Boat owners, fish farmers and survey teams ask us for a way to look under water without sending a diver.
We want to offer them a small tethered underwater camera drone, steered from the surface by live video.

1. Volume and cost: 2,000 a year, as a mid-priced product. Cost matters, but a leak costs us more.
2. Carrying: no larger than 460 x 230 x 100 mm and no heavier than 4 kg, without the tether.
3. Water: 100 m deep (IP 68), fresh or salt, 0 to 25 °C, with sand and weed. It will hit rocks and docks.
4. Performance: 2 m/s ahead in still water, and 3 hours of ordinary diving on a charge.
5. Handling: go ahead and astern, turn on the spot, climb and dive, and tilt the view while under way. Left alone in fresh water it lies level, within 20 g of neutral.
6. Picture: live 1080p video, looking ahead and slightly down, with at least 300 lm of white light at the source. Depth and water temperature are shown.
7. Tether: our existing cable is 4.5 mm thick, with one twisted pair and strength fibres, 25 or 100 m long. The drone feeds our surface unit 4 W through it. The cable comes off by hand. Users will haul the drone by it: allow 200 N, aft or upward.
8. Charging: overnight (8 hours) from 24 V, without opening anything watertight.
9. Accessories: room below for one of up to 0.2 kg in air, neutral in water.
10. Service: owners change motors and propellers with hand tools, and the hull stays sealed.
11. Our means: we assemble and test in house and have a general machine shop. Contract suppliers cover plastics, rubber, castings, sheet metal, turned parts, electronics and finishing.

## Design

**What the depth and the dive demand**

1. At 100 m the water presses with 1.0 MPa. A flat deck of 168 x 250 mm would carry 42 kN, so pressure shapes the hull before anything else does.
2. I estimate 18 N of drag at 2 m/s, for hull and tether together. Computer, camera, modem, surface unit and lights take 2.5 + 1.2 + 2.4 + 4 + 3.2 = 13 W. I budget 32 W as the mean of a dive, which leaves 19 W for thrust and losses. Three hours then need 96 Wh.

**A flat hull that doesn't collapse**

3. A round tube is the better pressure vessel. But a 90 mm tube, about the largest for the height, leaves only 17 mm on each side of a 56 mm vertical thruster tunnel. The thruster would have to hang outside, in the flow. A flat hull, 168 mm wide at the nose, leaves over 50 mm on each side of the tunnel for batteries and boards.
4. A plain flat skin fails. I stand the 4 mm skins on a lattice of walls about 23 mm apart, 2.3 mm thick at mid height. Between walls the skin sees 0.5 x 1 x (20.7/4)² = 13 MPa. Without the lattice, the same stress over 168 mm would need a skin 32 mm thick. The walls of both shells meet at the seam, so pressure closes them. Where batteries and boards lie, only the lengthwise walls run through, and the cross walls are cut down to ribs on the skins at the batteries, and to almost nothing at the boards. I estimate 33 MPa at the worst corner, to be proved in a pressure tank.
5. The shells are polycarbonate, bonded for life along a tongue and groove. An O-ring joint round this stepped seam would need screws all the way round, and the owner has no reason to open it. The price is that a worn battery can't be changed.

**Three thrusters and a small righting moment**

6. Two stern thrusters, 120 mm apart, give thrust and yaw. One vertical thruster stands 20 mm ahead of the centre of mass, so it also pitches the fixed camera under way. A second vertical thruster would separate climb from pitch, but it adds a fourth motor and driver, and takes another 56 mm hole out of the dry room.
7. The centre of buoyancy lies only 3.5 mm above the centre of mass, which gives 3.35 x 9.81 x 0.0035 = 0.115 Nm. Full vertical thrust, 14 N x 20 mm = 0.28 Nm, would tip the drone over. At rest the controller therefore allows 3 N. It also limits each stern propeller to 0.02 Nm in a turn on the spot, since their torques add there.

**Motors that run in the water**

8. A dry motor needs a shaft seal that sand will wear, three times over. Potted stators and flooded rotors need none.
9. The propeller needs 4,500 rpm under load, so about 5,400 unloaded, down to 9.6 V, where the controller ends a dive. A winding of 500 rpm/V would reach only 4,800 there; mine of 565 rpm/V reaches 5,424. It gives 0.017 Nm/A: 0.08 Nm at 4.7 A and 0.10 Nm at the 6 A limit. At 4,500 rpm the 50 mm pitch advances 3.75 m/s, enough above 2 m/s to make thrust. I estimate 10 N from each stern propeller at that speed, 20 N against 18 N. No gears are needed.
10. Water-lubricated polymer sleeves carry a 4 mm shaft of 316 stainless. Its collar takes forward thrust, and a washer and clip take reverse. At 14 N the flange sees about 0.55 MPa at 1.3 m/s, so wear needs an endurance test.
11. Each motor's pins enter a sealed socket as the motor, or the vertical one's strut, is screwed on. The stern motors come out through their ducts, and the vertical one comes out below on its strut.

**Sides that flood**

12. Dry side plates would carry full pressure over their whole faces. Mine flood behind a small dry cell for the lights. TPU bumpers on their rims stand beyond the ducts and the lenses.

**Seeing without glare**

13. A 24 x 3 mm sapphire window resists sand and leans with the camera, 18° down. Three LEDs of 60 lm sit at each side, 92.5 mm from the centre, so that less lit silt lies in front of the lens.

**One port for tether and charger**

14. Three flat contacts surround an M5 thumbscrew, each inside its own rubber collar. The third senses the plug's link; without it the port's power contact is dead.
15. Hauled upward with 200 N, 20 mm aft of the screw, the plug tips on its forward contact, 7.6 mm ahead. The screw then pulls 200 x 27.6/7.6 = 730 N, which is 61 MPa in its 3.9 mm neck. The contact pushes back with 530 N. Under a plain 4 mm head that would press the polycarbonate with 58 MPa, near its yield. So each port contact has a foot 6 mm wide, sunk flush into the recess's floor: it spreads the push over 25 mm² instead of 9, which leaves 21 MPa. The rubber collar closes over the foot's edge.

**Energy and heat in a plastic box**

16. Two packs of 10.8 V and 6 Ah hold 130 Wh, one along each side. Their cells are of 3 Ah; with 2.2 Ah they would hold 95 Wh, just short of the dive's 96. The boards stand on aluminium spreaders, which rest on copper bars bedded on the belly. Through 4.5 mm of polycarbonate under an 18 x 144 mm bar the heat meets about 9 K/W. Computer and modem, 4.9 W, would alone warm their bar by some 43 K if no other path helped, and two motor drivers share it.
17. Wires cross through notches in the lattice to keyed plugs. The computer's plug has five ways and the modem's four, so they can't be swapped.

**How the pieces are made**

- Shells, side plates, lenses and strut: moulded polycarbonate. 2,000 sets a year pay for moulds, and lattice walls need draft, so they thicken toward the skin. The tilted window seat is milled afterwards.
- Motor bases, rotor caps and plug core: glass-filled PBT, which takes up little water. Propellers: glass-filled nylon.
- Bumpers and plug boot: TPU moulded over their cores. Seals: moulded chloroprene.
- Shafts and contacts: turned. Bracket and spreaders: laser-cut, and the bracket then bent. Ballast, heat bars and light heat sinks: sawn. Boards: reflowed, then their headers soldered in.
- Bought: motor parts, bearings, camera, window, computer, modem, packs, sensors, valve and fasteners.

**Building it, and opening only what wears**

1. Fit inserts, window, relief valve, depth sensor, ballast and heat bars in the lower shell.
2. Add camera, boards on their spreaders, batteries, seals and leads. Test with the hull open.
3. Bond on the upper shell with its contacts, then the side plates with their lights.
4. Screw on the motors and fit propellers and nuts.
5. Test with vacuum through the relief valve, then under pressure. Trim in a tank with washers under the belly.
6. For service, take off nut, propeller and two screws. The vertical thruster comes out on two strut screws; its motor is changed together with the strut, since its leads are soldered to the plug there.

**Against the brief**

- Volume: the processes suit it, but our assembly hours aren't worked out. Cost: not costed, which must be done before release.
- Size: met, 410 x 205 x 86 mm; the fitted plug stays below the side plates' top. Mass: met, 3.4 kg.
- 100 m, IP 68: to be tested. The worst corner's 33 MPa is over half the yield, so creep and repeated dives must be worked out first.
- Sand, knocks and heat at 25 °C: to be tested. The starboard bar could reach 25 + 43 = 68 °C without its drivers' loss, which must be added and set against the limits of cells and boards.
- Weed and salt: not shown. The stern ducts have no guard, and the rotors' steel rings only paint; both need a trial.
- 2 m/s: to be tested down to 9.6 V, where the controller ends a dive, with 2 N in hand. The winding gives 565 x 9.6 = 5,424 rpm unloaded there, but 4,500 under load only if winding, driver and leads lose no more than 924/565 = 1.6 V; the supplier must state the winding's resistance.
- 3 hours: to be tested near 0 °C. 2 x 10.8 x 6 = 130 Wh, and 130/32 = 4.05 h. The dive's 96 Wh leave 34 Wh for the cold, for age and for what the cells still hold at 9.6 V.
- Handling: to be tested. All motions are there, but climbing from rest is weak (3 N) and turns on the spot are gentle.
- Trim: level, with both centres 166 mm behind the nose, and 15 g light in fresh water by calculation, with packs of 6 x 46 + 14 = 290 g, to be tested. Cells 1 g heavier add 12 g in all, which comes off the washers. Salt water adds about 84 g of lift, which needs more weight below.
- Video: met by the 1080p camera; the link over 100 m is to be tested. Light: met, 360 lm at the source, down to 9.6 V, where the dive ends; below that it dims. Depth: met, the sensor reads to 30 bar. Water temperature: open, since the sensor sits in the warm hull behind a 2 mm bore; its error has to be found.
- Surface unit: 24 V at 0.25 A is 6 W sent for 4 W received; to be tested at 100 m.
- Cable: met, the boot takes its 4.5 mm, and the thumbscrew frees it by hand.
- Haul, 200 N: to be tested. Aft, key and recess carry it with about 10 MPa, but the tie of the tether's fibres is unproven. Upward, the forward contact's foot presses the polycarbonate with about 21 MPa, and the screw pulls on its insert with 730 N.
- Charging: met, 12 Ah at 2 A is 6 h, which leaves 2 h of the night for the final taper.
- Accessory: met, four M3 inserts on 46 x 46 mm.
- Service: met; the hull stays bonded.

**What comes next**

The first three of these tests hold up the release.

1. Press the hull repeatedly with 1.0 MPa in a pressure tank.
2. Pull the plug upward and aft with 200 N.
3. Measure speed and hours down to the cut-off, in water near 0 °C.
4. Weigh the first packs, and trim in the tank.

design.py (build123d, millimetres) builds the pieces and their assembly, and ends with product, the parts list, where each made piece names the folder of its shop programs. Part 1 of 3:

FILE: design.py
"""Tethered underwater camera drone: a flat moulded pressure hull between two side plates, with three flooded thrusters."""

import math
from functools import cache

from build123d import *


# x to port, y aft from the bumpers' nose, z up. "side" is UPPER or LOWER, "hand" is 1 to port and -1 to starboard.
UPPER, LOWER = 1, -1
MID = 43  # thrust line, and the middle of the side plates
DRAFT = 0.6

# Side plates: control points of half their outline (y, height above MID)
PLATE_CURVE = [(0, 0), (0, 9), (2, 25), (11.5, 35.4), (35, 41.8), (85, 43.6), (170, 42), (260, 38.6), (340, 32.2), (388, 23.5), (410, 11), (410, 0)]
LENGTH, WIDTH, HEIGHT = 410, 205, 86
INNER_X, FLARE = 84, 1  # the plates' inner faces: x at the nose, and the angle at which they open aft
BOW = 1.6  # their outer faces fall off by this toward both ends
LIP, BEVEL = 4.3, 1.4  # the bumper's depth, and the width of its bevels
FLANGE, PLATE_WALL = 3.3, 3.5
PLATE_RIB, PLATE_RIB_Z, BEAD = 1.5, 11.5, 1.2
FLOOD_Y, FLOOD_Z, FLOOD_D = 348, 17, 5  # a hole above MID and one below let each side plate flood and drain
BLEED_Y, BLEED_Z = (240, 244), 33.3  # a notch in each flange's upper edge lets the plate's air out
BLEED_WAY, BLEED_DEPTH = [(140, 32.9), (BLEED_Y[1], 30), (BLEED_Y[1], 34.3), (140, 34.3)], 1.6  # a level channel leads to it from the plate's highest stretch
LIGHT_X, LIGHT_PITCH, LIGHT_RECESS, LENS_D = 92.5, 8.2, 8, 5.6
LENS_SEAT_Y, LENS_PILOT, LIGHT_BOARD_Y = 5.2, 4, 9.8
LENS_PILOT_LENGTH, LENS_STEM_D, LED_ROOM = 0.8, 3.5, 1.1  # the lens's stem ends this far before the board
LIGHT_BOARD = (9.4, 31)
LIGHT_SOCKET, LIGHT_PLUG = (-3, 9), 8  # its place on the back of the board, and its height with the plug
LIGHT_SINK, LIGHT_SINK_WALL = (5, 15, 25), 1.5

# Hull: control points of deck and belly (y, z) as far as FALL_Y, and on from there (share of the length, share of the height)
NOSE_CURVE = {UPPER: [(8.45, 56), (8.5, 59.5), (10.5, 64), (18, 67.5), (36, 70.2), (65, 72.3), (100, 73), (135, 73)],
              LOWER: [(8.4, 60), (8.6, 55.1), (10.6, 49), (14, 38.5), (17.4, 28), (19.9, 20.3), (23, 14.6), (32, 12.4), (50, 12), (90, 12), (135, 12)]}
SHOULDER_CURVE = [(0, 1), (0.25, 0.99), (0.52, 0.89), (0.76, 0.74), (0.93, 0.57), (1, 0.3)]
TAIL_CURVE = [(0, 1), (0.2, 0.99), (0.45, 0.86), (0.7, 0.585), (0.9, 0.235), (1, 0.075)]
DECK_Z, BELLY_Z = NOSE_CURVE[UPPER][-1][1], NOSE_CURVE[LOWER][-1][1]
FALL_Y, SHOULDER_Y, TAIL_Y = 170, 286, 403
TAIL_ROOT_X, TAIL_TAPER, COVE = 32.5, 3.5, 7
SEAM_Z, NOSE_JOINT_Y = 58, 10.6
SEAM_RAMP = (46, 72)  # behind the nose the seam drops to MID between these y
SKIN, RIM, ROOM_END_Y = 4, 3.7, 389
TONGUE, TONGUE_LEAD, GLUE_GAP = (1, 1.4), 0.25, 0.25  # its lead-in finds the groove from 0.5 aside
CORING, ROOT_Y = 1.7, (310, 314, 335, 340)  # where a cove or a duct joins the wall, room and tongue swing out by this much

# Lattice that carries the water's load from skin to skin: at 100 m the hull's worst corner bears about 33 MPa, and its longest wall 0.4 of its buckling load
RIB, CELL = 2.3, 23
WALL_X, CAMERA_WALL_X = (31.5, 53, 75), 19.5
WALL_Y = [31 + CELL * k for k in range(15)]
BAY_Y = (WALL_Y[0], WALL_Y[9])  # battery and boards lie between these two walls
CROSS_Y = (23, 88.5, 203.5)  # wires cross the hull here

# Thrusters
DUCT_X, DUCT_Y, DUCT_LENGTH, DUCT_R, DUCT_BORE_R = 60, 311, 28, 32, 27.6
DUCT_MEAN_R, DUCT_BLEND = (DUCT_R + DUCT_BORE_R) / 2, 2
FIN_Y, FIN_THICK, FIN_ROOT_X = 372, 4.6, 22
POD_Y, POD = 287, (48, 32)  # the stern motors' pads
TUNNEL_Y, TUNNEL_R, MOUTH_R = 146, 28, 4
GUARD_Z, GUARD, GUARD_BLEND = 69.2, (4.4, 5.6), 4
SPOKES = (30, 150, 270)
STRUT_THICK, STRUT_ENDS, FOOT_R, FOOT_RECESS = 4.5, (-35, 47), 4.5, (6.2, 2.5)  # its screws lie this far from the tunnel's axis
STRUT_PLUG_Y, STRUT_TOWER = 37, (8.4, 6.5)
SEAL_D, SEAL_LENGTH, SEAL_WIRE_R, WIRE_D = (8, 7.2), 5, 1.7, 1.6
MOTOR_PLUG_D, MOTOR_PLUG_FREE, MOTOR_PLUG_FITTED, MOTOR_PLUG_SEAT, LEAD_HOLE = 7, 7.6, 6.5, 0.5, 5.2
MOTOR_PLUG_ENDS = [(MOTOR_PLUG_FITTED + way * MOTOR_PLUG_FREE) / 2 for way in (1, -1)]
SEAL_FLAT, MOTOR_PLUG_FLAT, MOTOR_PLUG_KEY = 0.7, 2.8, (2.6, 1.1, 2)  # flats clock the seals in the hull, and the plugs against a key beside their seats
MOTOR_PIN, RECEPTACLE = (1, 3.5, 4), (1.9, 5.5)  # a pin's diameter, reach and body; a receptacle's diameter and length
LIFT_SEAL_Z = BELLY_Z + STRUT_THICK + STRUT_TOWER[1] - MOTOR_PLUG_SEAT + MOTOR_PLUG_FITTED
WELL_TOP = LIFT_SEAL_Z + 3.6  # of the well that holds that seal

# Motor, along its axis from the face that it is screwed to
BASE_R, BASE_HOLLOW, BASE_HEIGHT, TUBE_D, TUBE_TOP = 14.5, 6, 8, 10, 22.5
EAR_R, EAR_ANGLES, EAR_THICK, LEAD_R = 18, (210, 330), 4, 8.7
DOWEL_AT, DOWEL_D, DOWEL_LENGTH = (10.7, -8.8), 2.4, 5  # two dowels guide the motor before its pins touch
SHAFT_D, BUSH_D, BUSH_FLANGE, BUSH_LENGTH = 4, 5.5, (9.5, 0.75), 6
CLIP_Z, CLIP_GROOVE, CLIP_THICK, SHAFT_ENDS, SHAFT_THREAD = 3.6, 3.2, 0.6, (2, 46.5), 8  # the rotor has 0.35 of end play
COLLAR_D, COLLAR_Z, CAP_Z, CAP_TOP, CAP_RIM_Z = 7, 23.35, 24.5, 28.5, 26
ROTOR_D, YOKE_BORE, ROTOR_Z, STATOR_D = 28.5, 26.5, 10, 23
JOURNAL_D, SEAT_D, SPIGOT_D, CAP_CHAMFER = SHAFT_D - 0.04, SHAFT_D + 0.03, YOKE_BORE - 0.15, 1.5
GROOVE_Z = (CLIP_Z - 0.05, CLIP_Z + CLIP_THICK)
DOG_R, DOG_HOLE, VENT_R, VENT_D = 5, 2.5, 9.5, 4
PROP_R, PROP_PITCH, BLADE_ANGLE, HUB_D, HUB_LENGTH = 26.5, 50, 72, 13, 12

# Camera
WINDOW_Y, WINDOW_Z, WINDOW_D, CAMERA_TILT = 14, 38.5, 26, 18
GLASS_D, WINDOW_THICK, APERTURE = 24, 3, 17
WINDOW_LEDGE, GASKET_FREE, GASKET_THICK, GASKET_GRIP = 2.4, 1, 0.85, 0.3  # the gasket's floor as moulded and as fitted, and its grip on the window
WINDOW_SEAT, WINDOW_BORES = 0.2 + WINDOW_THICK + GASKET_THICK, (WINDOW_D + 0.25, APERTURE + 1)
CAMERA_BACK, CAMERA_HOLES = 34, 28
BRACKET_THICK, BRACKET_WIDTH, BRACKET_Z, BRACKET_SCREW = 1.5, 34, 24, (10, 65)
BRACKET_HOLES, BRACKET_TAIL, BRACKET_R = (2.4, 18, 3.4), 5, 2  # for the camera's screws, its cable and the foot's screws

# Tether port, and the plug as it is fitted for a dive
PORT_Y, PORT_D, PORT_Z = 192, 24, 69.6
PORT_KEY, PORT_PLAY = (7, 19), 0.1  # the keyway under the plug's tail: its width, and its end from the axis
CONTACT_R, CONTACT_ANGLES, CONTACT_HEAD, CONTACT_PIN = 7.6, (30, 150, 270), (4, 1.2), 2
CONTACT_LENGTH, TERMINAL_LENGTH, CRIMP_BORE = 6.5, 3.2, (0.8, 2.5)
CONTACT_FOOT = (6, 0.8)  # the width and thickness of a port contact's foot, which lies flush in the recess's floor
PAD_THICK, PAD_COLLAR, PAD_WEB = 3, (7.6, 4.6), (17.4, 8.6, 1)  # a collar's outside and bore; the web's outside, bore and thickness
PLUG_Z = PORT_Z + 2 * CONTACT_HEAD[1]
PLUG_R, PLUG_THICK, PLUG_SPIGOT, TETHER_D, TETHER_Z = 13, 5, 1, 4.5, 3.6
BOOT_RIBS_Y, BOOT_END, BOOT_RIBS, BOOT_WIDTH = 37, 84, 11, (17.5, 10.5)
BOOT_TAPER, BOOT_PARTING, BOOT_BEVEL = 6.6, 1.6, (1.8, 0.9)  # the head's sides close in by this angle; its widest line at the nose; its bevel there and at the ribs
CORE_R, CORE_THICK, CORE_GROOVE, CORE_FEET = 10.6, PLUG_THICK - 1.2, 1.3, (9.4, 50, 2.1)  # its feet: inner radius, angle, height
CORE_END, CORE_BOSS, JACKET_Y = 20, PLUG_THICK + 0.3, 30.5  # the thumbscrew bears on the core's boss and not on the boot
SCREW_NECK, KEEPER, KEEPER_Z = (3.9, 7.5), (3.85, 7, 0.6), 2.3  # the thumbscrew's neck, and the washer on it that holds it captive under this shoulder

# Inside
INSERT_D, INSERT_HOLE, BOSS_D = 4, 5.6, 8
BELLY_X, PAYLOAD_Y, TRIM_Y = 23, (65.5, 111.5), 180.5  # four inserts ahead of the tunnel take a payload, and these or the two behind it trim washers
BELLY_HOLES = [(BELLY_X, y) for y in (*PAYLOAD_Y, TRIM_Y)]
VALVE_AT, VALVE_SEAT_Z, VALVE_WALL, VALVE_HEAD, VALVE_THREAD = (21.7, CROSS_Y[2]), 13.4, 4, (13, 3), (6, 9)
SENSOR_Y, SENSOR_Z, SENSOR_SCREW_X, SENSOR_PILOT = 205, 23, 10, 1.9
BATTERY, BATTERY_X, BATTERY_Z, BATTERY_ROOM = (18.8, 203, 37.6), 64, 21.5, 2.1
FOAM, FOAM_R = (13.5, 18, 12), 1  # a pad's height, length and width; the deck squeezes it by 27 to 36%
HEAT_BAR, HEAT_BAR_Y, HEAT_BAR_Z = (18, 144, 3.5), (45, 190), 17
HEAT_BAR_BED = 0.5  # the cross walls run on under each bar as ridges of this height, which set its bond line
SPREADER_X, SPREADER_Z, SPREADER_THICK, STANDOFF, STANDOFF_D = 33, (HEAT_BAR_Z + HEAT_BAR[2], 57.5), 2, 6, 4.2
SPREADER = (BAY_Y[1] - BAY_Y[0] - 3.4, SPREADER_Z[1] - SPREADER_Z[0])
BOARD_THICK, BOARD_Z, BOARD_HEIGHT, BOARD_HOLE, BOARD_R = 1.6, 21.5, 34, 2.7, 1
CONTROL_LENGTH, CONTROL_HOLES = 158, [(4, 4.5), (4, 20), (51, 4.5), (104, 4.5), (154, 4.5), (154, 20)]
DRIVER_LENGTH, DRIVER_HOLES = 38, [(4, 4.5), (34, 4.5), (34, 20)]
COMPUTER_LENGTH, COMPUTER_HOLES = 65, [(x, y) for x in (3.5, 61.5) for y in (7.5, 30.5)]
MODEM_LENGTH, MODEM_HOLES = 50, [(x, y) for x in (3.5, 46.5) for y in (4.5, 30.5)]
# Each board: hand, y of its first corner, holes, and where a thermal pad lies behind it
BOARDS = {"control": (1, 35, CONTROL_HOLES, (121, 12)), "port": (1, 197, DRIVER_HOLES, (16, 7)), "starboard": (-1, 235, DRIVER_HOLES, (16, 7)),
          "lift": (-1, 194, DRIVER_HOLES, (16, 7)), "modem": (-1, 153, MODEM_HOLES, (25, 14)), "computer": (-1, 100, COMPUTER_HOLES, (32, 17))}
# Side-entry JST headers with their plugs: pins, pitch, width, depth from the board's top edge, height, height of the wires
PLUGS = {"VH2": (2, 3.96, 7.9, 21.5, 9.4, 4.6), "VH3": (3, 3.96, 11.8, 21.5, 9.4, 4.6), "PH3": (3, 2, 7.9, 9.6, 4.8, 2.5), "PH4": (4, 2, 9.9, 9.6, 4.8, 2.5),
         "PH5": (5, 2, 11.9, 9.6, 4.8, 2.5)}
PLUGS["VH3 battery"] = PLUGS["VH3"]
PIN_ROWS = {"VH": (19, 1.7), "PH": (8.25, 0.75)}  # their pins' holes: distance from the top edge, diameter
CONNECTORS = {"VH2": "Power connector", "VH3": "Phase connector", "VH3 battery": "Battery connector", "PH3": "Three-way connector", "PH4": "Four-way connector", "PH5": "Five-way connector"}
CONTROL_SOCKETS = {"port light": ("PH3", 8), "starboard light": ("PH3", 18), "computer": ("PH5", 29), "modem": ("PH4", 41),
                   "port battery": ("VH3 battery", 53.5), "starboard battery": ("VH3 battery", 70), "lift power": ("VH2", 85), "starboard power": ("VH2", 94.5), "port power": ("VH2", 104),
                   "lift signal": ("PH3", 113.5), "starboard signal": ("PH3", 122.5), "port signal": ("PH3", 131.5), "tether": ("PH3", 140.5), "depth": ("PH4", 150.5)}
COMPUTER_SOCKETS, MODEM_SOCKETS = {"network": 12, "control": 36, "camera": 52}, {"line": 14, "network": 36}
DRIVER_SOCKETS = {"phases": ("VH3", 7.5), "power": ("VH2", 19), "signal": ("PH3", 28.5)}
BALLAST = (26, 18, 12)
BALLAST_SEATS = [(hand * WALL_X[0] / 2, WALL_Y[cell] + CELL / 2, z) for cell, z in ((2, 16.5), (8, 20), (9, 23.4)) for hand in (1, -1)]


def tan(angle):
    return math.tan(math.radians(angle))


def polar(radius, angle):
    return radius * math.cos(math.radians(angle)), radius * math.sin(math.radians(angle))


def smooth(points):
    """The cubic curve of these control points."""
    spans = len(points) - 3
    return Edge.make_bspline(points, [0] * 3 + list(range(spans + 1)) + [spans] * 3, 3)


def moved_in(points, distance):
    """Control points of a parallel curve, to the right of this one."""
    moved = []
    for k, point in enumerate(points):
        before, after = Vector(point) - Vector(points[max(k - 1, 0)]), Vector(points[min(k + 1, len(points) - 1)]) - Vector(point)
        before, after = (before if before.length else after).normalized(), (after if after.length else before).normalized()
        along = (before + after) / (1 + before.dot(after))
        moved.append((point[0] + distance * along.Y, point[1] - distance * along.X))
    return moved


def turned(*profile):
    """A solid of revolution about z, from its corners (radius, z)."""
    with BuildPart() as solid:
        with BuildSketch(Plane.XZ):
            Polygon(*profile, align=None)
        revolve(axis=Axis.Z)
    return solid.part


def pin(diameter, low, high):
    return turned((0, low), (diameter / 2, low), (diameter / 2, high), (0, high))


def post(diameter, foot, top):
    """A boss or pin along z, which has this diameter at its top and grows toward its foot."""
    return turned((0, foot), (diameter / 2 + abs(top - foot) * tan(1), foot), (diameter / 2, top), (0, top))


def tapered(xs, ys, start, end):
    """A block between two heights, which has these limits in x and y at the first and grows toward the second."""
    with BuildPart() as block:
        for z, more in ((start, 0), (end, abs(end - start) * tan(DRAFT))):
            with BuildSketch(Plane.XY.offset(z)), Locations((sum(xs) / 2, sum(ys) / 2)):
                Rectangle(abs(xs[1] - xs[0]) + 2 * more, abs(ys[1] - ys[0]) + 2 * more)
        loft(ruled=True)
    return block.part


def whole(half):
    """The port half of a piece joined to its mirror image."""
    return half.fuse(half.mirror(Plane.YZ), glue=True).clean()


STANDING = (Align.CENTER, Align.CENTER, Align.MIN)
HANGING = (Align.CENTER, Align.CENTER, Align.MAX)
WINDOW_PLANE = Plane((0, WINDOW_Y, WINDOW_Z), (-1, 0, 0), (0, *polar(1, CAMERA_TILT)))  # z looks into the hull, y up
STRUT_SCREWS = [(0, TUNNEL_Y + y) for y in STRUT_ENDS]
EARS = [polar(EAR_R, a) for a in EAR_ANGLES]
DOWELS = [(way * DOWEL_AT[0], DOWEL_AT[1]) for way in (-1, 1)]
CONTACTS = [polar(CONTACT_R, a) for a in CONTACT_ANGLES]
LIGHTS_Z = (-LIGHT_PITCH, 0, LIGHT_PITCH)


def inner_x(y):
    return INNER_X + y * tan(FLARE)


def outer_x(y):
    return WIDTH / 2 - BOW * (2 * y / LENGTH - 1) ** 2


def stern_plane(hand):
    """The face of a stern motor's pad: z aft, y up."""
    return Plane((hand * DUCT_X, POD_Y, MID), (-1, 0, 0), (0, 1, 0))


def seal_planes():
    """The outer ends of the wire seals, z outward and x toward their flats: stern motors, lift motor, lights."""
    sterns = [Plane((hand * (DUCT_X - LEAD_R), POD_Y, MID), (0, 0, -1), (0, 1, 0)) for hand in (1, -1)]
    lights = [Plane((hand * (inner_x(CROSS_Y[0]) + FLANGE), CROSS_Y[0], MID), (0, 0, 1), (hand, 0, 0)) for hand in (1, -1)]
    return [*sterns, Plane((0, TUNNEL_Y + STRUT_PLUG_Y, LIFT_SEAL_Z), (0, 1, 0), (0, 0, -1)), *lights]


# ---------------------------------------------------------------- side plates


def plate_outline(inset, x_at, z=0):
    """The side plate's outline, moved in by inset; x_at gives its x at each y."""
    half = moved_in(PLATE_CURVE, inset)
    return Wire([smooth([(x_at(y), y, z + way * high) for y, high in half[::way]]) for way in (1, -1)])


def glue_x(more=0.0):
    """The plane in which side plate and hull are bonded."""
    return lambda y: inner_x(y) + FLANGE + more


def inside_of_face(less):
    """All that lies this far or further inside the plate's bowed outer face."""
    with BuildPart() as solid:
        with BuildSketch():
            with BuildLine():
                ends = [(outer_x(y) - less, y) for y in (-5, LENGTH / 2, LENGTH + 5)]
                ThreePointArc(*ends)
                Polyline(ends[-1], (70, LENGTH + 5), (70, -5), ends[0])
            make_face()
        extrude(amount=HEIGHT, both=True)
    return solid.part


def light_plane(z):
    """On a light's axis at the bumper's nose, z aft."""
    return Plane((LIGHT_X, 0, z), (1, 0, 0), (0, 1, 0))


def lens_seat():
    return turned((0, 2), (LENS_D / 2 + 0.1, 2), (LENS_D / 2 + 0.05, LENS_SEAT_Y), (LENS_PILOT / 2 + 0.08, LENS_SEAT_Y), (LENS_PILOT / 2 + 0.03, 9), (0, 9))


def light_recess():
    return turned((0, -0.2), (LIGHT_RECESS / 2, -0.2), (LIGHT_RECESS / 2 - 0.05, 0.6), (LENS_D / 2 + 0.25, 2.6), (LENS_D / 2 + 0.12, 6), (0, 6))


@cache
def plate_blank(beyond=0):
    """The side plate before it is hollowed, with the bead that keys the bumper on."""
    with BuildPart() as blank:
        add(Solid.make_loft([plate_outline(LIP - BEAD, glue_x()), plate_outline(LIP - BEAD + 0.1, glue_x(1.6)), plate_outline(LIP - 0.15, glue_x(1.7)),
                             plate_outline(LIP + 0.15, lambda y: WIDTH / 2 + 2)], ruled=True))
        add(inside_of_face(-beyond), mode=Mode.INTERSECT)
    return blank.part


def make_side_plate():
    """A ribbed cover that floods behind its dry light cell; one moulding serves both sides."""
    root = Plane.YZ.offset(WIDTH / 2)
    deep, board_end = glue_x(-2)(0) - WIDTH / 2, LIGHT_BOARD_Y + BOARD_THICK
    with BuildPart() as ribs:
        add([root * tapered((y - PLATE_RIB / 2, y + PLATE_RIB / 2), (-MID, MID), glue_x(2)(y) - WIDTH / 2, 0) for y in WALL_Y[2::2]])
        add([root * tapered((WALL_Y[0], WALL_Y[-1]), (way * PLATE_RIB_Z, way * (PLATE_RIB_Z + PLATE_RIB)), -7, 0) for way in (1, -1)])
        add([root * tapered((6, board_end + 3), (way * 13.4, way * (13.4 + PLATE_RIB)), deep, 0) for way in (1, -1)])
        add(root * tapered((WALL_Y[0] - 1.3, WALL_Y[0] + 1.3), (-MID, MID), deep, 0))
        add(root * tapered((LIGHT_BOARD_Y - 0.05, board_end + 0.25), (-16, 16), LIGHT_X + LIGHT_BOARD[0] / 2 - WIDTH / 2, deep - 1), mode=Mode.SUBTRACT)
    with BuildPart() as hollow:
        add(Solid.make_loft([plate_outline(LIP + PLATE_WALL - 0.2, glue_x(-1)), plate_outline(LIP + PLATE_WALL + 0.1, lambda y: WIDTH / 2)], ruled=True))
        add(inside_of_face(PLATE_WALL), mode=Mode.INTERSECT)
        add(ribs.part, mode=Mode.SUBTRACT)
    with BuildPart() as plate:
        add(plate_blank())
        add([hollow.part, *(light_plane(z) * lens_seat() for z in LIGHTS_Z)], mode=Mode.SUBTRACT)
    return plate.part


def make_bumper():
    """Moulded over the plate's rim; its inner lip goes round the hull's flange."""
    run_out = BEVEL / LIP
    with BuildPart() as bumper:
        add(Solid.make_loft([plate_outline(LIP + 1, lambda y: inner_x(y) - run_out), plate_outline(0, lambda y: inner_x(y) + BEVEL),
                             plate_outline(0.17, lambda y: outer_x(y) - BEVEL + 0.2), plate_outline(LIP - 0.5, lambda y: outer_x(y) - 0.2),
                             plate_outline(LIP + 1, lambda y: outer_x(y) - 0.6), plate_outline(LIP + 2, lambda y: WIDTH / 2 + 1)], ruled=True))
        add(plate_blank(4), mode=Mode.SUBTRACT)
        add(Solid.make_loft([plate_outline(LIP - 0.1, lambda y: inner_x(y) - 1), plate_outline(LIP + 0.05, glue_x(0.5))], ruled=True), mode=Mode.SUBTRACT)
        add([light_plane(z) * light_recess() for z in LIGHTS_Z], mode=Mode.SUBTRACT)
    return bumper.part


def make_light_lens():
    """Seats on a step, so that the water presses it home; z aft from that step.
    It is bonded on the step and the pilot only: its solid stem stands in air, and pipes the LED's light through the plate's wall."""
    with BuildPart() as lens:
        with BuildSketch(Plane.XZ):
            with BuildLine():
                rim, pilot, stem, tip = LENS_D / 2 - 0.05, LENS_PILOT / 2 - 0.05, LENS_STEM_D / 2, LIGHT_BOARD_Y - LED_ROOM - LENS_SEAT_Y
                Polyline((rim - 0.1, -2.8), (rim, 0), (pilot, 0), (pilot - 0.02, LENS_PILOT_LENGTH), (stem + 0.05, LENS_PILOT_LENGTH + 0.2), (stem, tip), (0, tip), (0, -4.4))
                TangentArc((0, -4.4), (rim - 0.1, -2.8), tangent=(1, 0))
            make_face()
        revolve(axis=Axis.Z)
    return lens.part


def make_light_sink():
    """An angle that takes the lights' heat from their board to the plate's wet wall."""
    short, long, length = LIGHT_SINK
    with BuildPart() as angle:
        with BuildSketch():
            Rectangle(short, LIGHT_SINK_WALL, align=Align.MIN)
            Rectangle(LIGHT_SINK_WALL, long, align=Align.MIN)
        extrude(amount=length / 2, both=True)
    return angle.part


# ---------------------------------------------------------------- hull


def tail_plan(inset, end_y, end_x):
    """Corners of the port half of the hull's after edge, from the centre line outward."""
    root = (TAIL_ROOT_X - inset, SHOULDER_Y - inset)
    return [(0, end_y), (root[0] - (end_y - root[1]) * tan(TAIL_TAPER), end_y), root, (end_x, root[1])]


def hull_profile(side, x_at, walls, end, share=0.0):
    """A section of deck or belly from the nose to y = end, between the shoulder's form (share 0) and the tail's (1); walls: how far in each point lies."""
    nose = [moved_in(NOSE_CURVE[side], side * walls[min(k, len(walls) - 1)])[k] for k in range(len(NOSE_CURVE[side]))]
    height = abs(nose[-1][1] - MID)
    aft = [(FALL_Y + (end - 0.1 - FALL_Y) * (a + share * (c - a)), MID + side * height * (b + share * (d - b))) for (a, b), (c, d) in zip(SHOULDER_CURVE, TAIL_CURVE)]
    points = [(x_at(y), y, z) for y, z in [*nose, *aft, (end, MID - side * 1.5)]]
    skirt = [points[-1], *((x_at(y), y, MID - side * 25) for y in (end + 0.1, nose[0][0])), points[0]]
    return Wire([smooth(points), *(Edge.make_line(a, b) for a, b in zip(skirt, skirt[1:]))])


def hull_loft(side, wall=0, end_y=TAIL_Y):
    """Deck or belly, lofted from past the centre line to port; each profile ends where the after edge passes. With wall: the room inside."""
    with BuildLine() as edge:
        FilletPolyline(*tail_plan(RIM if wall else 0, end_y, 98), radius=(7 - wall / 2, 13 + wall))
    stations = [edge.wire().position_at(k / 26) for k in range(27)]
    ends, shoulder = [(-p.X, p.Y) for p in stations[2:0:-1]] + [(p.X, p.Y) for p in stations], stations[-1].Y
    return Solid.make_loft([hull_profile(side, lambda y: x, [wall], end, (end - shoulder) / (end_y - shoulder)) for x, end in ends])


def cove_room(side):
    """The room follows the cove up to the flange, so that the wall stays even."""
    inner = hull_profile(side, lambda y: inner_x(y) - COVE + 0.5, [SKIN + 0.6], SHOULDER_Y - RIM - 0.6)
    outer = hull_profile(side, lambda y: inner_x(y) + 0.5, [SKIN - CORING, SKIN - CORING, 1.6, 0.6], SHOULDER_Y - RIM + CORING)
    return Solid.make_loft([inner, outer], ruled=True)


def tail_x(y):
    return TAIL_ROOT_X - (y - SHOULDER_Y) * tan(TAIL_TAPER)


def root_room(side):
    """Cores the tail's wall out where the duct joins it."""
    with BuildPart() as room:
        for y, more, high in zip((ROOT_Y[0] + 0.5, *ROOT_Y[1:3], ROOT_Y[3] - 0.5), (-1, CORING, CORING, -1), (7.5, 7.5, 3.5, 3.5)):
            x = tail_x(y) - RIM + more
            with BuildSketch(Plane.XZ.offset(-y)):
                Polygon(*[(20, MID - side * 2), (x, MID - side * 2), (x - 0.2, MID + side * high), (x - 4, MID + side * (high + 4)), (20, MID + side * (high + 4))][::side], align=None)
        loft(ruled=True)
    return room.part


def past_seam(side, rise=0.0):
    """All that lies on the other side of the seam."""
    with BuildPart() as solid:
        with BuildSketch(Plane.YZ), Locations((0, rise)):
            Polygon((-99, SEAM_Z), (SEAM_RAMP[0], SEAM_Z), (SEAM_RAMP[1], MID), (520, MID), (520, MID - side * 120), (-99, MID - side * 120), align=None)
        extrude(amount=200, both=True)
    return solid.part


def plate_plane(more, lean=0.0):
    """The port plate's inner face, moved out by more and leaning outward by lean as it rises: x aft, y up from MID."""
    return Plane((INNER_X + more, 0, MID), (tan(FLARE), 1, 0), (1, -tan(FLARE), -tan(lean)))


def outboard(more, lean=0.0):
    """A slab outside that plane."""
    with BuildPart() as slab:
        with BuildSketch(plate_plane(more, lean)), Locations((LENGTH / 2, 0)):
            Rectangle(LENGTH + 40 + 2 * abs(more), 150 + 2 * abs(more))
        extrude(amount=25 + 3 * abs(more))
    return slab.part


def duct_ring():
    """Along z from its mouth."""
    nose, tail = DUCT_R - DUCT_MEAN_R, 1.4
    with BuildPart() as duct:
        with BuildSketch(Plane.XZ):
            with BuildLine():
                ThreePointArc((DUCT_BORE_R, nose), (DUCT_MEAN_R, 0), (DUCT_R, nose))
                TangentArc((DUCT_R, nose), (DUCT_MEAN_R + tail, DUCT_LENGTH - tail), tangent=(0, 1))
                ThreePointArc((DUCT_MEAN_R + tail, DUCT_LENGTH - tail), (DUCT_MEAN_R, DUCT_LENGTH - 0.1), (DUCT_MEAN_R - tail, DUCT_LENGTH - tail))
                TangentArc((DUCT_BORE_R, nose), (DUCT_MEAN_R - tail, DUCT_LENGTH - tail), tangent=(0, 1))
            make_face()
        revolve(axis=Axis.Z)
    return duct.part


def pod(side, wall=0):
    """The pad of the port stern motor, or with wall the room in it."""
    with BuildPart() as solid:
        for y, less, lean in ((POD_Y - 40, -1, 0), (POD_Y - 1.05 * wall, 0, side * DRAFT * bool(wall))):
            with BuildSketch(stern_plane(1).offset(y - POD_Y).rotated((lean, 0, 0))):
                SlotOverall(POD[0] - 2 * (wall + less), POD[1] - 2 * (wall + less))
        loft(ruled=True)
    return solid.part


def past_flange():
    """All that lies beyond the port flange's edge and its outer face."""
    return outboard(-COVE - 0.5) - Solid.make_loft([plate_outline(LIP + 0.05, lambda y: inner_x(y) - COVE - 1, MID), plate_outline(LIP + 0.15, glue_x(), MID)], ruled=True)


def hull_skin(side):
    """The port half of a shell as a solid: body, flanges with their coves, motor pads, ducts and fins."""
    with BuildPart() as skin:
        add(hull_loft(side))
        add(outboard(0, side * DRAFT))
        coves = [e for e in skin.edges().filter_by(GeomType.BSPLINE) if abs(e.center().X) < inner_x(LENGTH) and e.bounding_box().size.X < 10 and e.bounding_box().size.Z > 20 and e.length > 250]
        fillet(coves, COVE)
        add(pod(side))
        add(stern_plane(1).offset(DUCT_Y - POD_Y) * Rot(0, 0, -90 * side) * duct_ring())
        fillet([e for e in skin.edges() if abs(e.center().X - inner_x(DUCT_Y)) < 1 and DUCT_Y - 1 < e.center().Y < DUCT_Y + DUCT_LENGTH + 1 and e.length < 30], DUCT_BLEND)
        with BuildSketch(Plane.YZ.offset(FIN_ROOT_X)):
            with BuildLine():
                top = [(FIN_Y, MID - side), (FIN_Y, MID + side * FIN_THICK / 2), (FIN_Y + 9, MID + side * FIN_THICK * 0.55), (TAIL_Y - 1.6, MID + side * 1.2), (TAIL_Y - 0.8, MID + side), (TAIL_Y - 0.8, MID - side)]
                add(smooth(top))
                Line(top[-1], top[0])
            make_face()
        extrude(amount=WIDTH / 2 - FIN_ROOT_X)
        add(past_flange(), mode=Mode.SUBTRACT)
        add(past_seam(side), mode=Mode.SUBTRACT)
        split(bisect_by=Plane.YZ)
    return skin.part


def rib(side, xs=None, ys=None, x=None, y=None, height=None):
    """A lattice wall at x or at y, RIB thick at MID and thicker toward its skin; it ends at height, or runs through the seam."""
    tip = height or (MID - 2 if side == UPPER else SEAM_Z + 2)
    half = RIB / 2 + side * (tip - MID) * tan(DRAFT)
    return tapered(xs or (x - half, x + half), ys or (y - half, y + half), tip, MID + side * 34)


def opening(side, xs, ys, floor):
    """Room kept free in the lattice, from the seam to this floor."""
    return tapered(xs, ys, floor, MID - side * 25)


def lattice(side):
    """Walls that stand on each other at the seam, with channels for batteries and boards and ways for the wires."""
    level = {UPPER: dict(battery=BATTERY_Z + BATTERY[2] + BATTERY_ROOM, slot=SPREADER_Z[1] + 0.6, finger=SPREADER_Z[1] - 3, camera=59, clear=75),
             LOWER: dict(battery=BATTERY_Z, slot=SPREADER_Z[0], finger=SPREADER_Z[0] + 3, camera=23.5, clear=HEAT_BAR_Z)}[side]
    bay, slot_x = (BAY_Y[0] + 5, BAY_Y[1] - 5), SPREADER_X + SPREADER_THICK + 0.4
    with BuildPart() as across:
        add([rib(side, xs=(PORT_D / 2 if y == PORT_Y and side == UPPER else -5, 95), y=y) for y in WALL_Y])
        add(opening(side, WALL_X[1:], bay, level["battery"]), mode=Mode.SUBTRACT)
        add(opening(side, (slot_x + 2, WALL_X[1]), bay, level["clear"]), mode=Mode.SUBTRACT)
        add(opening(side, (WALL_X[0], slot_x + 4), bay, level["finger"]), mode=Mode.SUBTRACT)
        add(opening(side, (WALL_X[0], slot_x), bay, level["slot"]), mode=Mode.SUBTRACT)
        if side == LOWER:
            add(opening(side, WALL_X[:2], HEAT_BAR_Y, level["clear"]), mode=Mode.SUBTRACT)
        add(opening(side, (-CAMERA_WALL_X, CAMERA_WALL_X), (20, WALL_Y[1] + 5), level["camera"]), mode=Mode.SUBTRACT)
    with BuildPart() as walls:
        add(across.part)
        along = [(0, WALL_Y[8], TAIL_Y), (CAMERA_WALL_X, 0, WALL_Y[2]), (WALL_X[0], 0, WALL_Y[4]), (WALL_X[0], WALL_Y[6], WALL_Y[11]), (WALL_X[1], 0, WALL_Y[9]), (WALL_X[2], 0, POD_Y)]
        add([rib(side, x=x, ys=ys) for x, *ys in along])
        low = MID - 5
        ways = [((WALL_X[1] - 3, WALL_X[2] + 3), (CROSS_Y[0] - 3, CROSS_Y[0] + 3), low, None),  # lights
                ((40, 50.5), (WALL_Y[0] - 3, WALL_Y[0] + 3), None, 62.5),
                ((41, 50.5), (WALL_Y[9] - 3, WALL_Y[9] + 3), None, 63),  # stern motors
                ((44, 56), (WALL_Y[10] - 3, WALL_Y[10] + 3), low, 56),
                ((WALL_X[0] - 3, WALL_X[1] + 3), (CROSS_Y[1] - 8.8, CROSS_Y[1] + 8.8), None, 67),  # batteries, computer, modem
                ((WALL_X[0] - 3, WALL_X[0] + 3), (CROSS_Y[2] - 8.8, CROSS_Y[2] + 8.8), None, 66.5)]  # lift motor, drivers, port, depth sensor
        ways.append(((-3.5, 3.5), (WALL_Y[2] - 3, WALL_Y[2] + 3), None, 64))  # camera
        ways.append(((CAMERA_WALL_X - 3, CAMERA_WALL_X + 3), (WALL_Y[1] + 6, WALL_Y[2] - 6), None, 62))  # the desiccant breathes the camera's air
        add([opening(side, xs, ys, floor) for xs, ys, *floors in ways if (floor := floors[side == UPPER])], mode=Mode.SUBTRACT)
    return walls.part


def slot_post(radius, ends, top):
    """A slot on the centre line between two distances from the tunnel's axis, which grows from this height down to the belly."""
    with BuildPart() as slot:
        with BuildSketch(Plane.XY.offset(top)), Locations((0, TUNNEL_Y + sum(ends) / 2)):
            SlotCenterToCenter(ends[1] - ends[0], 2 * radius, rotation=90)
        extrude(amount=BELLY_Z + 1 - top, taper=-DRAFT)
    return slot.part


def plug_well(radius, top):
    """Leads from the tunnel to the lift motor's socket."""
    return slot_post(radius, (STRUT_PLUG_Y - 16, STRUT_PLUG_Y), top)


def inner_pads(side):
    """What stands in the room besides the lattice: the tunnel's wall, bosses and seats."""
    at_tunnel, reach = Pos(0, TUNNEL_Y), TUNNEL_R + RIM
    pads = [at_tunnel * turned((0, MID - 2 * side), (reach, MID - 2 * side), (reach + 34 * tan(DRAFT), MID + 32 * side), (0, MID + 32 * side))]
    if side == UPPER:
        keyway = tapered((-PORT_KEY[0] / 2 - 3, PORT_KEY[0] / 2 + 3), (PORT_Y, WALL_Y[8]), PORT_Z - 3.2, DECK_Z)
        return pads + [Pos(0, PORT_Y) * post(PORT_D + 6, DECK_Z, PORT_Z - 3.4), keyway, Pos(0, PORT_Y) * post(10.6, DECK_Z, PORT_Z - 11)]
    with BuildPart() as seat:
        with BuildSketch(WINDOW_PLANE.offset(WINDOW_SEAT + WINDOW_LEDGE)):
            Circle(WINDOW_D / 2 + 0.6)
        with BuildSketch(WINDOW_PLANE.offset(3)), Locations((0, -4.5)):
            Ellipse(WINDOW_D / 2 + 4, WINDOW_D / 2 + 8.5)
        loft(ruled=True)
    pads.append(seat.part)
    pads.append(slot_post(FOOT_R + RIM, STRUT_ENDS, BELLY_Z + STRUT_THICK + 3.4))  # an even wall round the strut's pocket
    pads += [Pos(x, y) * post(BOSS_D + 1, BELLY_Z, BELLY_Z + STRUT_THICK + INSERT_HOLE + 2.5) for x, y in STRUT_SCREWS]
    pads += [Pos(x, y) * post(BOSS_D + 1, BELLY_Z, BELLY_Z + INSERT_HOLE + 3) for x, y in BELLY_HOLES]
    pads += [Pos(BRACKET_SCREW) * post(BOSS_D, BELLY_Z, BRACKET_Z)]
    pads += [plug_well(FOOT_R + 3, WELL_TOP), tapered((-5, 5), (TUNNEL_Y + STRUT_PLUG_Y, WALL_Y[7]), WELL_TOP, BELLY_Z)]  # the well joins the wall behind it
    pads.append(tapered(WALL_X[:2], HEAT_BAR_Y, HEAT_BAR_Z - HEAT_BAR_BED, BELLY_Z))
    pads += [rib(side, x=x + way * 8, ys=(y - CELL / 2, y + CELL / 2), height=z) for x, y, z in BALLAST_SEATS if x > 0 for way in (1, -1)]
    pads += [Pos(SENSOR_SCREW_X, SENSOR_Y) * post(5, BELLY_Z, SENSOR_Z), Pos(0, SENSOR_Y) * post(9.6, BELLY_Z, SENSOR_Z - 1)]
    pads += [tapered((DUCT_X + ear + math.copysign(4, ear), DUCT_X + dowel - math.copysign(3, ear)), (POD_Y - INSERT_HOLE - 2.4, POD_Y), MID + z + 4, 20) for (ear, z), (dowel, _) in zip(EARS, DOWELS)]
    return pads


def hull_room(side):
    """The dry room in the port half of a shell, less all that stands in it."""
    with BuildPart() as cells:
        add(tapered((-5, 95), (0, TAIL_Y), 5, HEIGHT))
        add([outboard(FLANGE - RIM, -side * DRAFT), past_seam(side, -side)], mode=Mode.SUBTRACT)
        add(lattice(side), mode=Mode.SUBTRACT)
        add(inner_pads(side), mode=Mode.SUBTRACT)
    with BuildPart() as room:
        add(hull_loft(side, SKIN, ROOM_END_Y))
        add([pod(side, SKIN), cove_room(side), root_room(side)])
        add(cells.part, mode=Mode.INTERSECT)
    return room.part


def seam_bead(width, height, lead=0):
    """The tongue with its lead-in, or its groove, along the middle of the rim and round the tunnel."""
    _, tail, root, (x, y) = tail_plan(RIM / 2, ROOM_END_Y + RIM / 2, inner_x(SHOULDER_Y) - COVE)
    duct = [(tail_x(y) - RIM / 2 - 0.1 + more, y) for y, more in zip(ROOT_Y[::-1], (0, CORING, CORING, 0))]
    sides = [(glue_x(-RIM / 2)(y), y) for y in (y + CORING, NOSE_JOINT_Y - CORING)]
    corners, radii = [tail, *duct, root, (x, y), *sides, (INNER_X - COVE, NOSE_JOINT_Y)], (6, 2, 2, 2, 2, 13 + RIM / 2, 2, 1.5, 1.5, 2)
    with BuildPart() as bead:
        with BuildSketch(Plane.XY.offset(MID - 5)):
            with BuildLine():
                FilletPolyline(*corners, *((-x, y) for x, y in corners[::-1]), radius=radii + radii[::-1], close=True)
            middle = make_face(mode=Mode.PRIVATE)
            offset(middle, width / 2, mode=Mode.ADD)
            offset(middle, -width / 2, mode=Mode.SUBTRACT)
            with Locations((0, TUNNEL_Y)):
                Circle(TUNNEL_R + RIM / 2 + width / 2)
                Circle(TUNNEL_R + RIM / 2 - width / 2, mode=Mode.SUBTRACT)
        extrude(amount=30)
        add(past_seam(LOWER, height), mode=Mode.SUBTRACT)
        if lead:
            crown = [face for face in bead.faces() if face.normal_at().Z > 0.5]
            chamfer([edge for face in crown for edge in face.edges() if sum(edge in other.edges() for other in crown) == 1], lead)
        add(past_seam(UPPER, -0.5), mode=Mode.SUBTRACT)
        split(bisect_by=Plane.YZ)
    return bead.part


def tunnel(side):
    """The lift thruster's bore with its rounded mouth."""
    face = DECK_Z if side == UPPER else BELLY_Z
    radius = TUNNEL_R - side * abs(face - MID - side * MOUTH_R) * tan(DRAFT)
    with BuildPart() as bore:
        with BuildSketch(Plane.XZ):
            with BuildLine():
                lip, past = (radius + MOUTH_R * 0.85, face + side * 0.05), MID - 3 * side
                Polyline(lip, (lip[0], face + side), (0, face + side), (0, past), (TUNNEL_R + side * 3 * tan(DRAFT), past), (radius, face - side * MOUTH_R))
                TangentArc((radius, face - side * MOUTH_R), lip, tangent=(side * tan(DRAFT), side))
            make_face()
        revolve(axis=Axis.Z)
    return Pos(0, TUNNEL_Y) * bore.part


def guard():
    """The port half of three rounded spokes over the tunnel; they flare into a ring that lies in its wall."""
    with BuildSketch() as windows:
        Circle(TUNNEL_R + 0.1)
        with PolarLocations(TUNNEL_R, 3, SPOKES[0]):
            Rectangle(2 * TUNNEL_R, GUARD[0], mode=Mode.SUBTRACT)
        fillet(windows.vertices(), GUARD_BLEND)
    with BuildPart() as spokes:
        with BuildSketch(Plane.XY.offset(GUARD_Z - GUARD[1] / 2)):
            Circle(TUNNEL_R + 3.3)
            add(windows.sketch, mode=Mode.SUBTRACT)
        extrude(amount=GUARD[1])
        fillet([e for e in spokes.edges().filter_by(Plane.XY) if math.hypot(*tuple(e.center())[:2]) < TUNNEL_R + 1], 2)
        split(bisect_by=Plane.YZ)
    return Pos(0, TUNNEL_Y) * spokes.part


def seal_cone(play, beyond):
    """A wire seal's taper with its flat, below z = 0; beyond: how far it runs on past both ends, as a share of its length."""
    wide, narrow = (d / 2 + play for d in SEAL_D)
    ends = [(wide + beyond * (wide - narrow), beyond * SEAL_LENGTH), (narrow - beyond * (wide - narrow), -(1 + beyond) * SEAL_LENGTH)]
    with BuildPart() as cone:
        add(turned((0, ends[0][1]), *ends, (0, ends[1][1])))
        with BuildSketch(Plane.XZ):
            Polygon(*((radius - SEAL_FLAT, z) for radius, z in ends), *((radius + 1, z) for radius, z in ends[::-1]), align=None)
        extrude(amount=wide, both=True, mode=Mode.SUBTRACT)
    return cone.part


def seal_bore():
    return seal_cone(0.03, 0.2)


def port_outline(play):
    """The port's recess, with the keyway that clocks the plug."""
    width, end = PORT_KEY
    with BuildSketch() as outline:
        Circle(PORT_D / 2 - play)
        RectangleRounded(width - 2 * play, end - play, 1.5 - play, align=(Align.CENTER, Align.MIN))
    return outline.sketch


def flange_holes(side):
    """The port plate's flooding hole, its bleed notch and channel, a recess that cores the duct's root, and below also the bore for the light's wire seal."""
    with BuildPart() as bleed:
        with BuildSketch(plate_plane(FLANGE - BLEED_DEPTH)):
            Polygon(*[(y, side * high) for y, high in BLEED_WAY][::side], align=None)
        extrude(amount=FLANGE, dir=(1, 0, 0))
        with BuildSketch(plate_plane(-0.5)), Locations((sum(BLEED_Y) / 2, side * (BLEED_Z + 2))):
            Rectangle(BLEED_Y[1] - BLEED_Y[0], 4)
        extrude(amount=FLANGE + 1, dir=(1, 0, 0))
    with BuildPart() as recess:
        add(Plane.YZ * tapered((DUCT_Y + 2, DUCT_Y + DUCT_LENGTH - 2), (MID - 14, MID + 14), INNER_X, WIDTH / 2))
        add(stern_plane(1) * pin(2 * (DUCT_BORE_R + RIM), 0, FIN_Y - POD_Y), mode=Mode.SUBTRACT)
    holes = [Pos(inner_x(FLOOD_Y) - 0.5, FLOOD_Y, MID + side * FLOOD_Z) * Plane.YZ.location * post(FLOOD_D, 5, 0), bleed.part, recess.part]
    if side == LOWER:
        holes.append(seal_planes()[3] * seal_bore())
    return holes


def seam_cuts(side):
    """The half bore for the port motor's wire seal, and the holes in the flange."""
    return [seal_planes()[0] * seal_bore(), *flange_holes(side)]


def make_upper_shell():
    port = [extrude(port_outline(0), DECK_Z + 1 - PORT_Z, taper=-1), pin(6, -8.5, 1), *(Pos(at) * pin(CONTACT_PIN + 0.1, -5, 1) for at in CONTACTS)]
    port += [Pos(at) * post(CONTACT_FOOT[0] + 0.1, 1, -CONTACT_FOOT[1]) for at in CONTACTS]
    port = [Pos(0, PORT_Y, PORT_Z) * cut for cut in port]
    with BuildPart() as shell:
        add(hull_skin(UPPER))
        add([tunnel(UPPER), seam_bead(TONGUE[0] + 2 * GLUE_GAP, TONGUE[1] + GLUE_GAP)], mode=Mode.SUBTRACT)
        add(guard())
        add(port + seam_cuts(UPPER), mode=Mode.SUBTRACT)
        add(hull_room(UPPER), mode=Mode.SUBTRACT)
    return whole(shell.part)


def window_bore():
    seat, hole = WINDOW_BORES[0] / 2, WINDOW_BORES[1] / 2
    return WINDOW_PLANE * turned((0, -2), (seat, -2), (seat, WINDOW_SEAT), (hole, WINDOW_SEAT), (hole, WINDOW_SEAT + 4), (0, WINDOW_SEAT + 4))


def dowel_hole(depth):
    """Below z = 0, with a lead-in."""
    radius = DOWEL_D / 2 + 0.05
    return turned((0, -depth), (radius, -depth), (radius, -0.3), (radius + 0.4, 0.1), (0, 0.1))

def make_lower_shell(window=None):
    """window: the hole that the mould leaves, before the seat is counterbored."""
    insert = pin(INSERT_D, -INSERT_HOLE, 1)
    with BuildPart() as pocket:  # for the strut's feet
        with BuildSketch(Plane.XY.offset(BELLY_Z + STRUT_THICK)), Locations((0, TUNNEL_Y + sum(STRUT_ENDS) / 2)):
            SlotCenterToCenter(STRUT_ENDS[1] - STRUT_ENDS[0], 2 * FOOT_R + 0.5, rotation=90)
        extrude(amount=-STRUT_THICK - 1, taper=-1)
    holes = [Pos(x, y, BELLY_Z) * Rot(180, 0, 0) * insert for x, y in BELLY_HOLES]
    holes += [Pos(x, y, BELLY_Z + STRUT_THICK) * Rot(180, 0, 0) * insert for x, y in STRUT_SCREWS]
    holes += [stern_plane(1) * Pos(x, y) * insert for x, y in EARS]
    holes += [stern_plane(1) * Pos(x, y) * dowel_hole(DOWEL_LENGTH + 0.3) for x, y in DOWELS]
    holes += [Pos(BRACKET_SCREW) * pin(INSERT_D, BELLY_Z + SKIN, BRACKET_Z + 1), Pos(SENSOR_SCREW_X, SENSOR_Y, SENSOR_Z) * pin(SENSOR_PILOT, -6.3, 1)]
    holes += [plug_well(FOOT_R, LIFT_SEAL_Z), seal_planes()[2] * seal_bore()]
    holes.append(Pos(0, SENSOR_Y) * turned((0, 10), (1, 10), (1, 17), (2.1, 17), (2.1, 18.4), (2.8, 18.4), (2.8, 21.4), (3.1, 22.1), (0, 22.1)))
    with BuildPart() as shell:
        add(hull_skin(LOWER))
        add(seam_bead(*TONGUE, TONGUE_LEAD))
        add([tunnel(LOWER), pocket.part, window or window_bore()], mode=Mode.SUBTRACT)
        add(holes + seam_cuts(LOWER), mode=Mode.SUBTRACT)
        add(hull_room(LOWER), mode=Mode.SUBTRACT)
    with BuildPart() as both_halves:
        add(whole(shell.part))
        with Locations(VALVE_AT):
            add(post(VALVE_HEAD[0] + 2, VALVE_SEAT_Z + 1, VALVE_SEAT_Z + VALVE_WALL))
            add([post(VALVE_HEAD[0] + 0.6, BELLY_Z - 1, VALVE_SEAT_Z), pin(VALVE_THREAD[0] + 0.2, BELLY_Z, MID)], mode=Mode.SUBTRACT)
    return both_halves.part


def make_wire_seal():
    """A tapered plug, bonded into the hull and round three wires or a motor's three receptacles; the water wedges it tight."""
    with BuildPart() as seal:
        add(seal_cone(0, 0))
        with PolarLocations(SEAL_WIRE_R, 3, 180):
            Hole(WIRE_D / 2)
    return seal.part


def make_motor_plug():
    """Holds a motor's pins; the motor's screws squeeze it by 14% between its seat and the wire seal, whose face is z = 0."""
    with BuildPart() as plug:
        add(post(MOTOR_PLUG_D - 0.3, *MOTOR_PLUG_ENDS))
        split(bisect_by=Plane.YZ.offset(MOTOR_PLUG_FLAT), keep=Keep.BOTTOM)
        with PolarLocations(SEAL_WIRE_R, 3, 180):
            Hole(WIRE_D / 2)
    return plug.part


def plug_seat():
    """Takes the back of a motor plug, below z = 0; its flat lies toward -y."""
    return split(pin(MOTOR_PLUG_D + 0.1, -MOTOR_PLUG_SEAT, 1), Plane.XZ.offset(MOTOR_PLUG_FLAT + 0.05), Keep.BOTTOM, Mode.PRIVATE)


def plug_key():
    """Stands on that flat."""
    with BuildPart() as key, Locations((0, -MOTOR_PLUG_FLAT - 0.05)):
        Box(*MOTOR_PLUG_KEY, align=(Align.CENTER, Align.MAX, Align.MIN))
    return key.part


def make_motor_pin():
    diameter, reach, body = MOTOR_PIN
    return turned((0, -reach), (diameter / 2 - 0.3, -reach), (diameter / 2, 0.4 - reach), (diameter / 2, 0.4), (WIRE_D / 2, 0.4), (WIRE_D / 2, body), (0, body))


def make_receptacle():
    (diameter, length), bore = RECEPTACLE, MOTOR_PIN[0] / 2
    return turned((0, -length), (diameter / 2, -length), (diameter / 2, 0), (bore + 0.25, 0), (bore, -0.4), (bore, 1.2 - length), (0, 1.2 - length))


def make_relief_valve():
    """Its head lies below z = 0, with a groove for the O-ring and a hexagon socket; the hull is vacuum-tested through it. Its inside isn't drawn."""
    (head, high), (thread, length) = VALVE_HEAD, VALVE_THREAD
    with BuildPart() as valve:
        add(turned((0, -high), (head / 2 - 0.8, -high), (head / 2, 0.8 - high), (head / 2, 0), (4.9, 0), (4.9, -1.15), (thread / 2, -1.15), (thread / 2, length - 0.5),
                   (thread / 2 - 0.5, length), (0, length)))
        with BuildSketch(Plane.XY.offset(-high)):
            RegularPolygon(2, 6, major_radius=False)
        extrude(amount=2, mode=Mode.SUBTRACT)
    return valve.part


def make_ballast():
    """Lies low, and trims the vehicle level in fresh water."""
    with BuildPart() as bar:
        Box(*BALLAST, align=STANDING)
    return bar.part


# ---------------------------------------------------------------- thrusters


def base_notch():
    return tapered((-4, 4), (-BASE_R - 1, -11), 3.5, -1)


def make_motor_base(bore=BUSH_D):
    """Cup, bearing tube, two ears and two dowels in one moulding."""
    with BuildPart() as base:
        with BuildSketch():
            for angle in EAR_ANGLES:
                with Locations(polar(EAR_R - 2.25, angle)):
                    SlotCenterToCenter(4.5, 7.4, rotation=angle)
        extrude(amount=EAR_THICK, taper=1)
        add(turned((0, 0), (BASE_R, 0), (BASE_R - 0.14, BASE_HEIGHT - 0.5), (11.95, BASE_HEIGHT - 0.5), (11.95, BASE_HEIGHT), (TUBE_D / 2 + 0.55, BASE_HEIGHT),
                   (TUBE_D / 2 + 0.5, 11.5), (TUBE_D / 2 - 0.04, 11.5), (TUBE_D / 2 - 0.14, TUBE_TOP - 0.3), (TUBE_D / 2 - 0.4, TUBE_TOP), (0, TUBE_TOP)))
        add(post(2 * BASE_R - 4, 0, BASE_HOLLOW), mode=Mode.SUBTRACT)
        mouth, lead_in = BUSH_D / 2 + 0.3, (BUSH_D - bore) / 2 + 0.3
        add(turned((0, BASE_HOLLOW), (mouth, BASE_HOLLOW), (bore / 2, BASE_HOLLOW + lead_in), (bore / 2, TUBE_TOP - lead_in), (mouth, TUBE_TOP), (0, TUBE_TOP)), mode=Mode.SUBTRACT)
        with GridLocations(2 * LEAD_R, 0, 2, 1):  # the leads pass through one, and water flushes through the other
            seat = Pos(0, 0, BASE_HOLLOW) * Rot(0, 180, 0)
            add([pin(LEAD_HOLE, 0, BASE_HEIGHT + 0.1), seat * plug_seat()], mode=Mode.SUBTRACT)
            add(seat * plug_key())
        with Locations(*DOWELS):
            add(turned((0, -DOWEL_LENGTH), (DOWEL_D / 4, -DOWEL_LENGTH), (DOWEL_D / 2 - 0.04, 1 - DOWEL_LENGTH), (DOWEL_D / 2, 0), (0, 0)))
        add(base_notch(), mode=Mode.SUBTRACT)
        add([Pos(at) * pin(3.4, 0, EAR_THICK) for at in EARS], mode=Mode.SUBTRACT)
    return base.part


def make_shaft():
    """Its collar takes the forward thrust and seats the rotor cap. The cap's seat is knurled, and drawn plain."""
    low, high = SHAFT_ENDS
    journal, seat, groove = JOURNAL_D / 2, SEAT_D / 2, GROOVE_Z
    return turned((0, low), (journal - 0.3, low), (journal, low + 0.3), (journal, groove[0]), (CLIP_GROOVE / 2, groove[0]), (CLIP_GROOVE / 2, groove[1]), (journal, groove[1]),
                  (journal, COLLAR_Z), (COLLAR_D / 2, COLLAR_Z), (COLLAR_D / 2, CAP_Z), (seat, CAP_Z), (seat, CAP_TOP - 0.3), (SHAFT_D / 2, CAP_TOP),
                  (SHAFT_D / 2, high - 0.5), (SHAFT_D / 2 - 0.5, high), (0, high))


def make_rotor_cap():
    """Moulded over the shaft's knurl, so that sea water finds no second metal there. It carries the magnet ring; two holes drive the propeller and four let water through."""
    spigot, rim = SPIGOT_D / 2, ROTOR_D / 2
    with BuildPart() as cap:
        add(turned((0, CAP_Z), (spigot - 0.3, CAP_Z), (spigot, CAP_Z + 0.3), (spigot, CAP_RIM_Z), (rim, CAP_RIM_Z), (rim, CAP_TOP - CAP_CHAMFER), (rim - CAP_CHAMFER, CAP_TOP), (0, CAP_TOP)))
        add(make_shaft(), mode=Mode.SUBTRACT)
        with PolarLocations(DOG_R, 2):
            Hole(DOG_HOLE / 2)
        with PolarLocations(VENT_R, 4, 45):
            Hole(VENT_D / 2)
    return cap.part


def blade_sections(hand):
    """Along the blade's helix from edge to edge: angle, height, tip radius, and thickness along the axis at root and tip."""
    for share, short, full in ((-1, 2.2, 0), (-0.75, 0.5, 0.5), (-0.5, 0.05, 0.8), (-0.25, 0, 0.95), (0, 0, 1), (0.25, 0, 0.95), (0.5, 0, 0.8), (0.75, 0, 0.5), (1, 0, 0)):
        angle = share * BLADE_ANGLE / 2
        yield hand * angle, HUB_LENGTH / 2 + PROP_PITCH * angle / 360, PROP_R - short, 1.5 + 2.1 * full, 0.9 + 0.4 * full


def blade_shadow(hand, reach):
    """All that lies under a blade's middle, out to this radius."""
    sections = [[(*polar(r, angle), z) for r, z in ((4, -20), (reach, -20), (reach, height), (4, height))] for angle, height, *_ in blade_sections(hand)]
    return Solid.make_loft([Wire.make_polygon(section) for section in sections])


def propeller(hand):
    with BuildPart() as blade:
        for angle, height, tip, at_root, at_tip in blade_sections(hand):
            with BuildSketch(Plane.XZ.rotated((0, 0, angle))), Locations((0, height)):
                Polygon((5, -at_root / 2), (tip, -at_tip / 2), (tip, at_tip / 2), (5, at_root / 2), align=None)
        loft()
    with BuildPart() as screw:
        add(post(HUB_D, 0, HUB_LENGTH))
        with PolarLocations(0, 3):
            add(blade_shadow(hand, HUB_D), mode=Mode.SUBTRACT)
        add(post(HUB_D - 0.5, HUB_LENGTH, 0))  # under the blades the hub has its draft the other way
        with PolarLocations(0, 3):
            add(blade.part)
        with PolarLocations(DOG_R, 2):
            add(turned((0, -2.5), (DOG_HOLE / 2 - 0.4, -2.5), (DOG_HOLE / 2 - 0.1, -2.1), (DOG_HOLE / 2 - 0.08, 0), (0, 0)))
        add(turned((0, 0), (SHAFT_D / 2 + 0.5, 0), (SHAFT_D / 2 + 0.18, 0.4), (SHAFT_D / 2 + 0.06, HUB_LENGTH), (0, HUB_LENGTH)), mode=Mode.SUBTRACT)
    return screw.part


def make_right_propeller():
    return propeller(1)


def make_left_propeller():
    with BuildPart() as screw:
        add(propeller(1).mirror(Plane.XZ))
    return screw.part


def make_motor_strut():
    """Carries the lift motor across the tunnel's foot, and its plug on a tower; it comes out with both. y is forward."""
    with BuildPart() as strut:
        with BuildSketch():
            Circle(BASE_R)
            Circle(BASE_R - 4, mode=Mode.SUBTRACT)
            with Locations((0, -sum(STRUT_ENDS) / 2)):
                SlotCenterToCenter(STRUT_ENDS[1] - STRUT_ENDS[0], 2 * FOOT_R, rotation=90)
            for angle in EAR_ANGLES:
                with Locations(polar(EAR_R - 1, angle)):
                    SlotCenterToCenter(2, BOSS_D + 0.6, rotation=angle)
        extrude(amount=STRUT_THICK, taper=1)
        with Locations(*((*at, STRUT_THICK) for at in DOWELS)):
            add(post(DOWEL_D + 3.2, -STRUT_THICK, 0))
            add(dowel_hole(STRUT_THICK), mode=Mode.SUBTRACT)
        with Locations(*EARS):
            Cone(INSERT_D / 2 - STRUT_THICK * tan(DRAFT), INSERT_D / 2, STRUT_THICK, align=STANDING, mode=Mode.SUBTRACT)
        with Locations(*((0, -y) for y in STRUT_ENDS)):
            add([post(FOOT_RECESS[0], 0, FOOT_RECESS[1]), post(3.4, 0, STRUT_THICK)], mode=Mode.SUBTRACT)
        with Locations((0, -STRUT_PLUG_Y, STRUT_THICK)):
            across, high = STRUT_TOWER
            add(post(across, 0, high))
            add([post(LEAD_HOLE - 0.2, high, 0), tapered((0.2 - LEAD_HOLE / 2, LEAD_HOLE / 2 - 0.2), (0, across), 0, high), Pos(0, 0, high) * plug_seat()], mode=Mode.SUBTRACT)
            add(Pos(0, 0, high) * plug_key())
    return strut.part
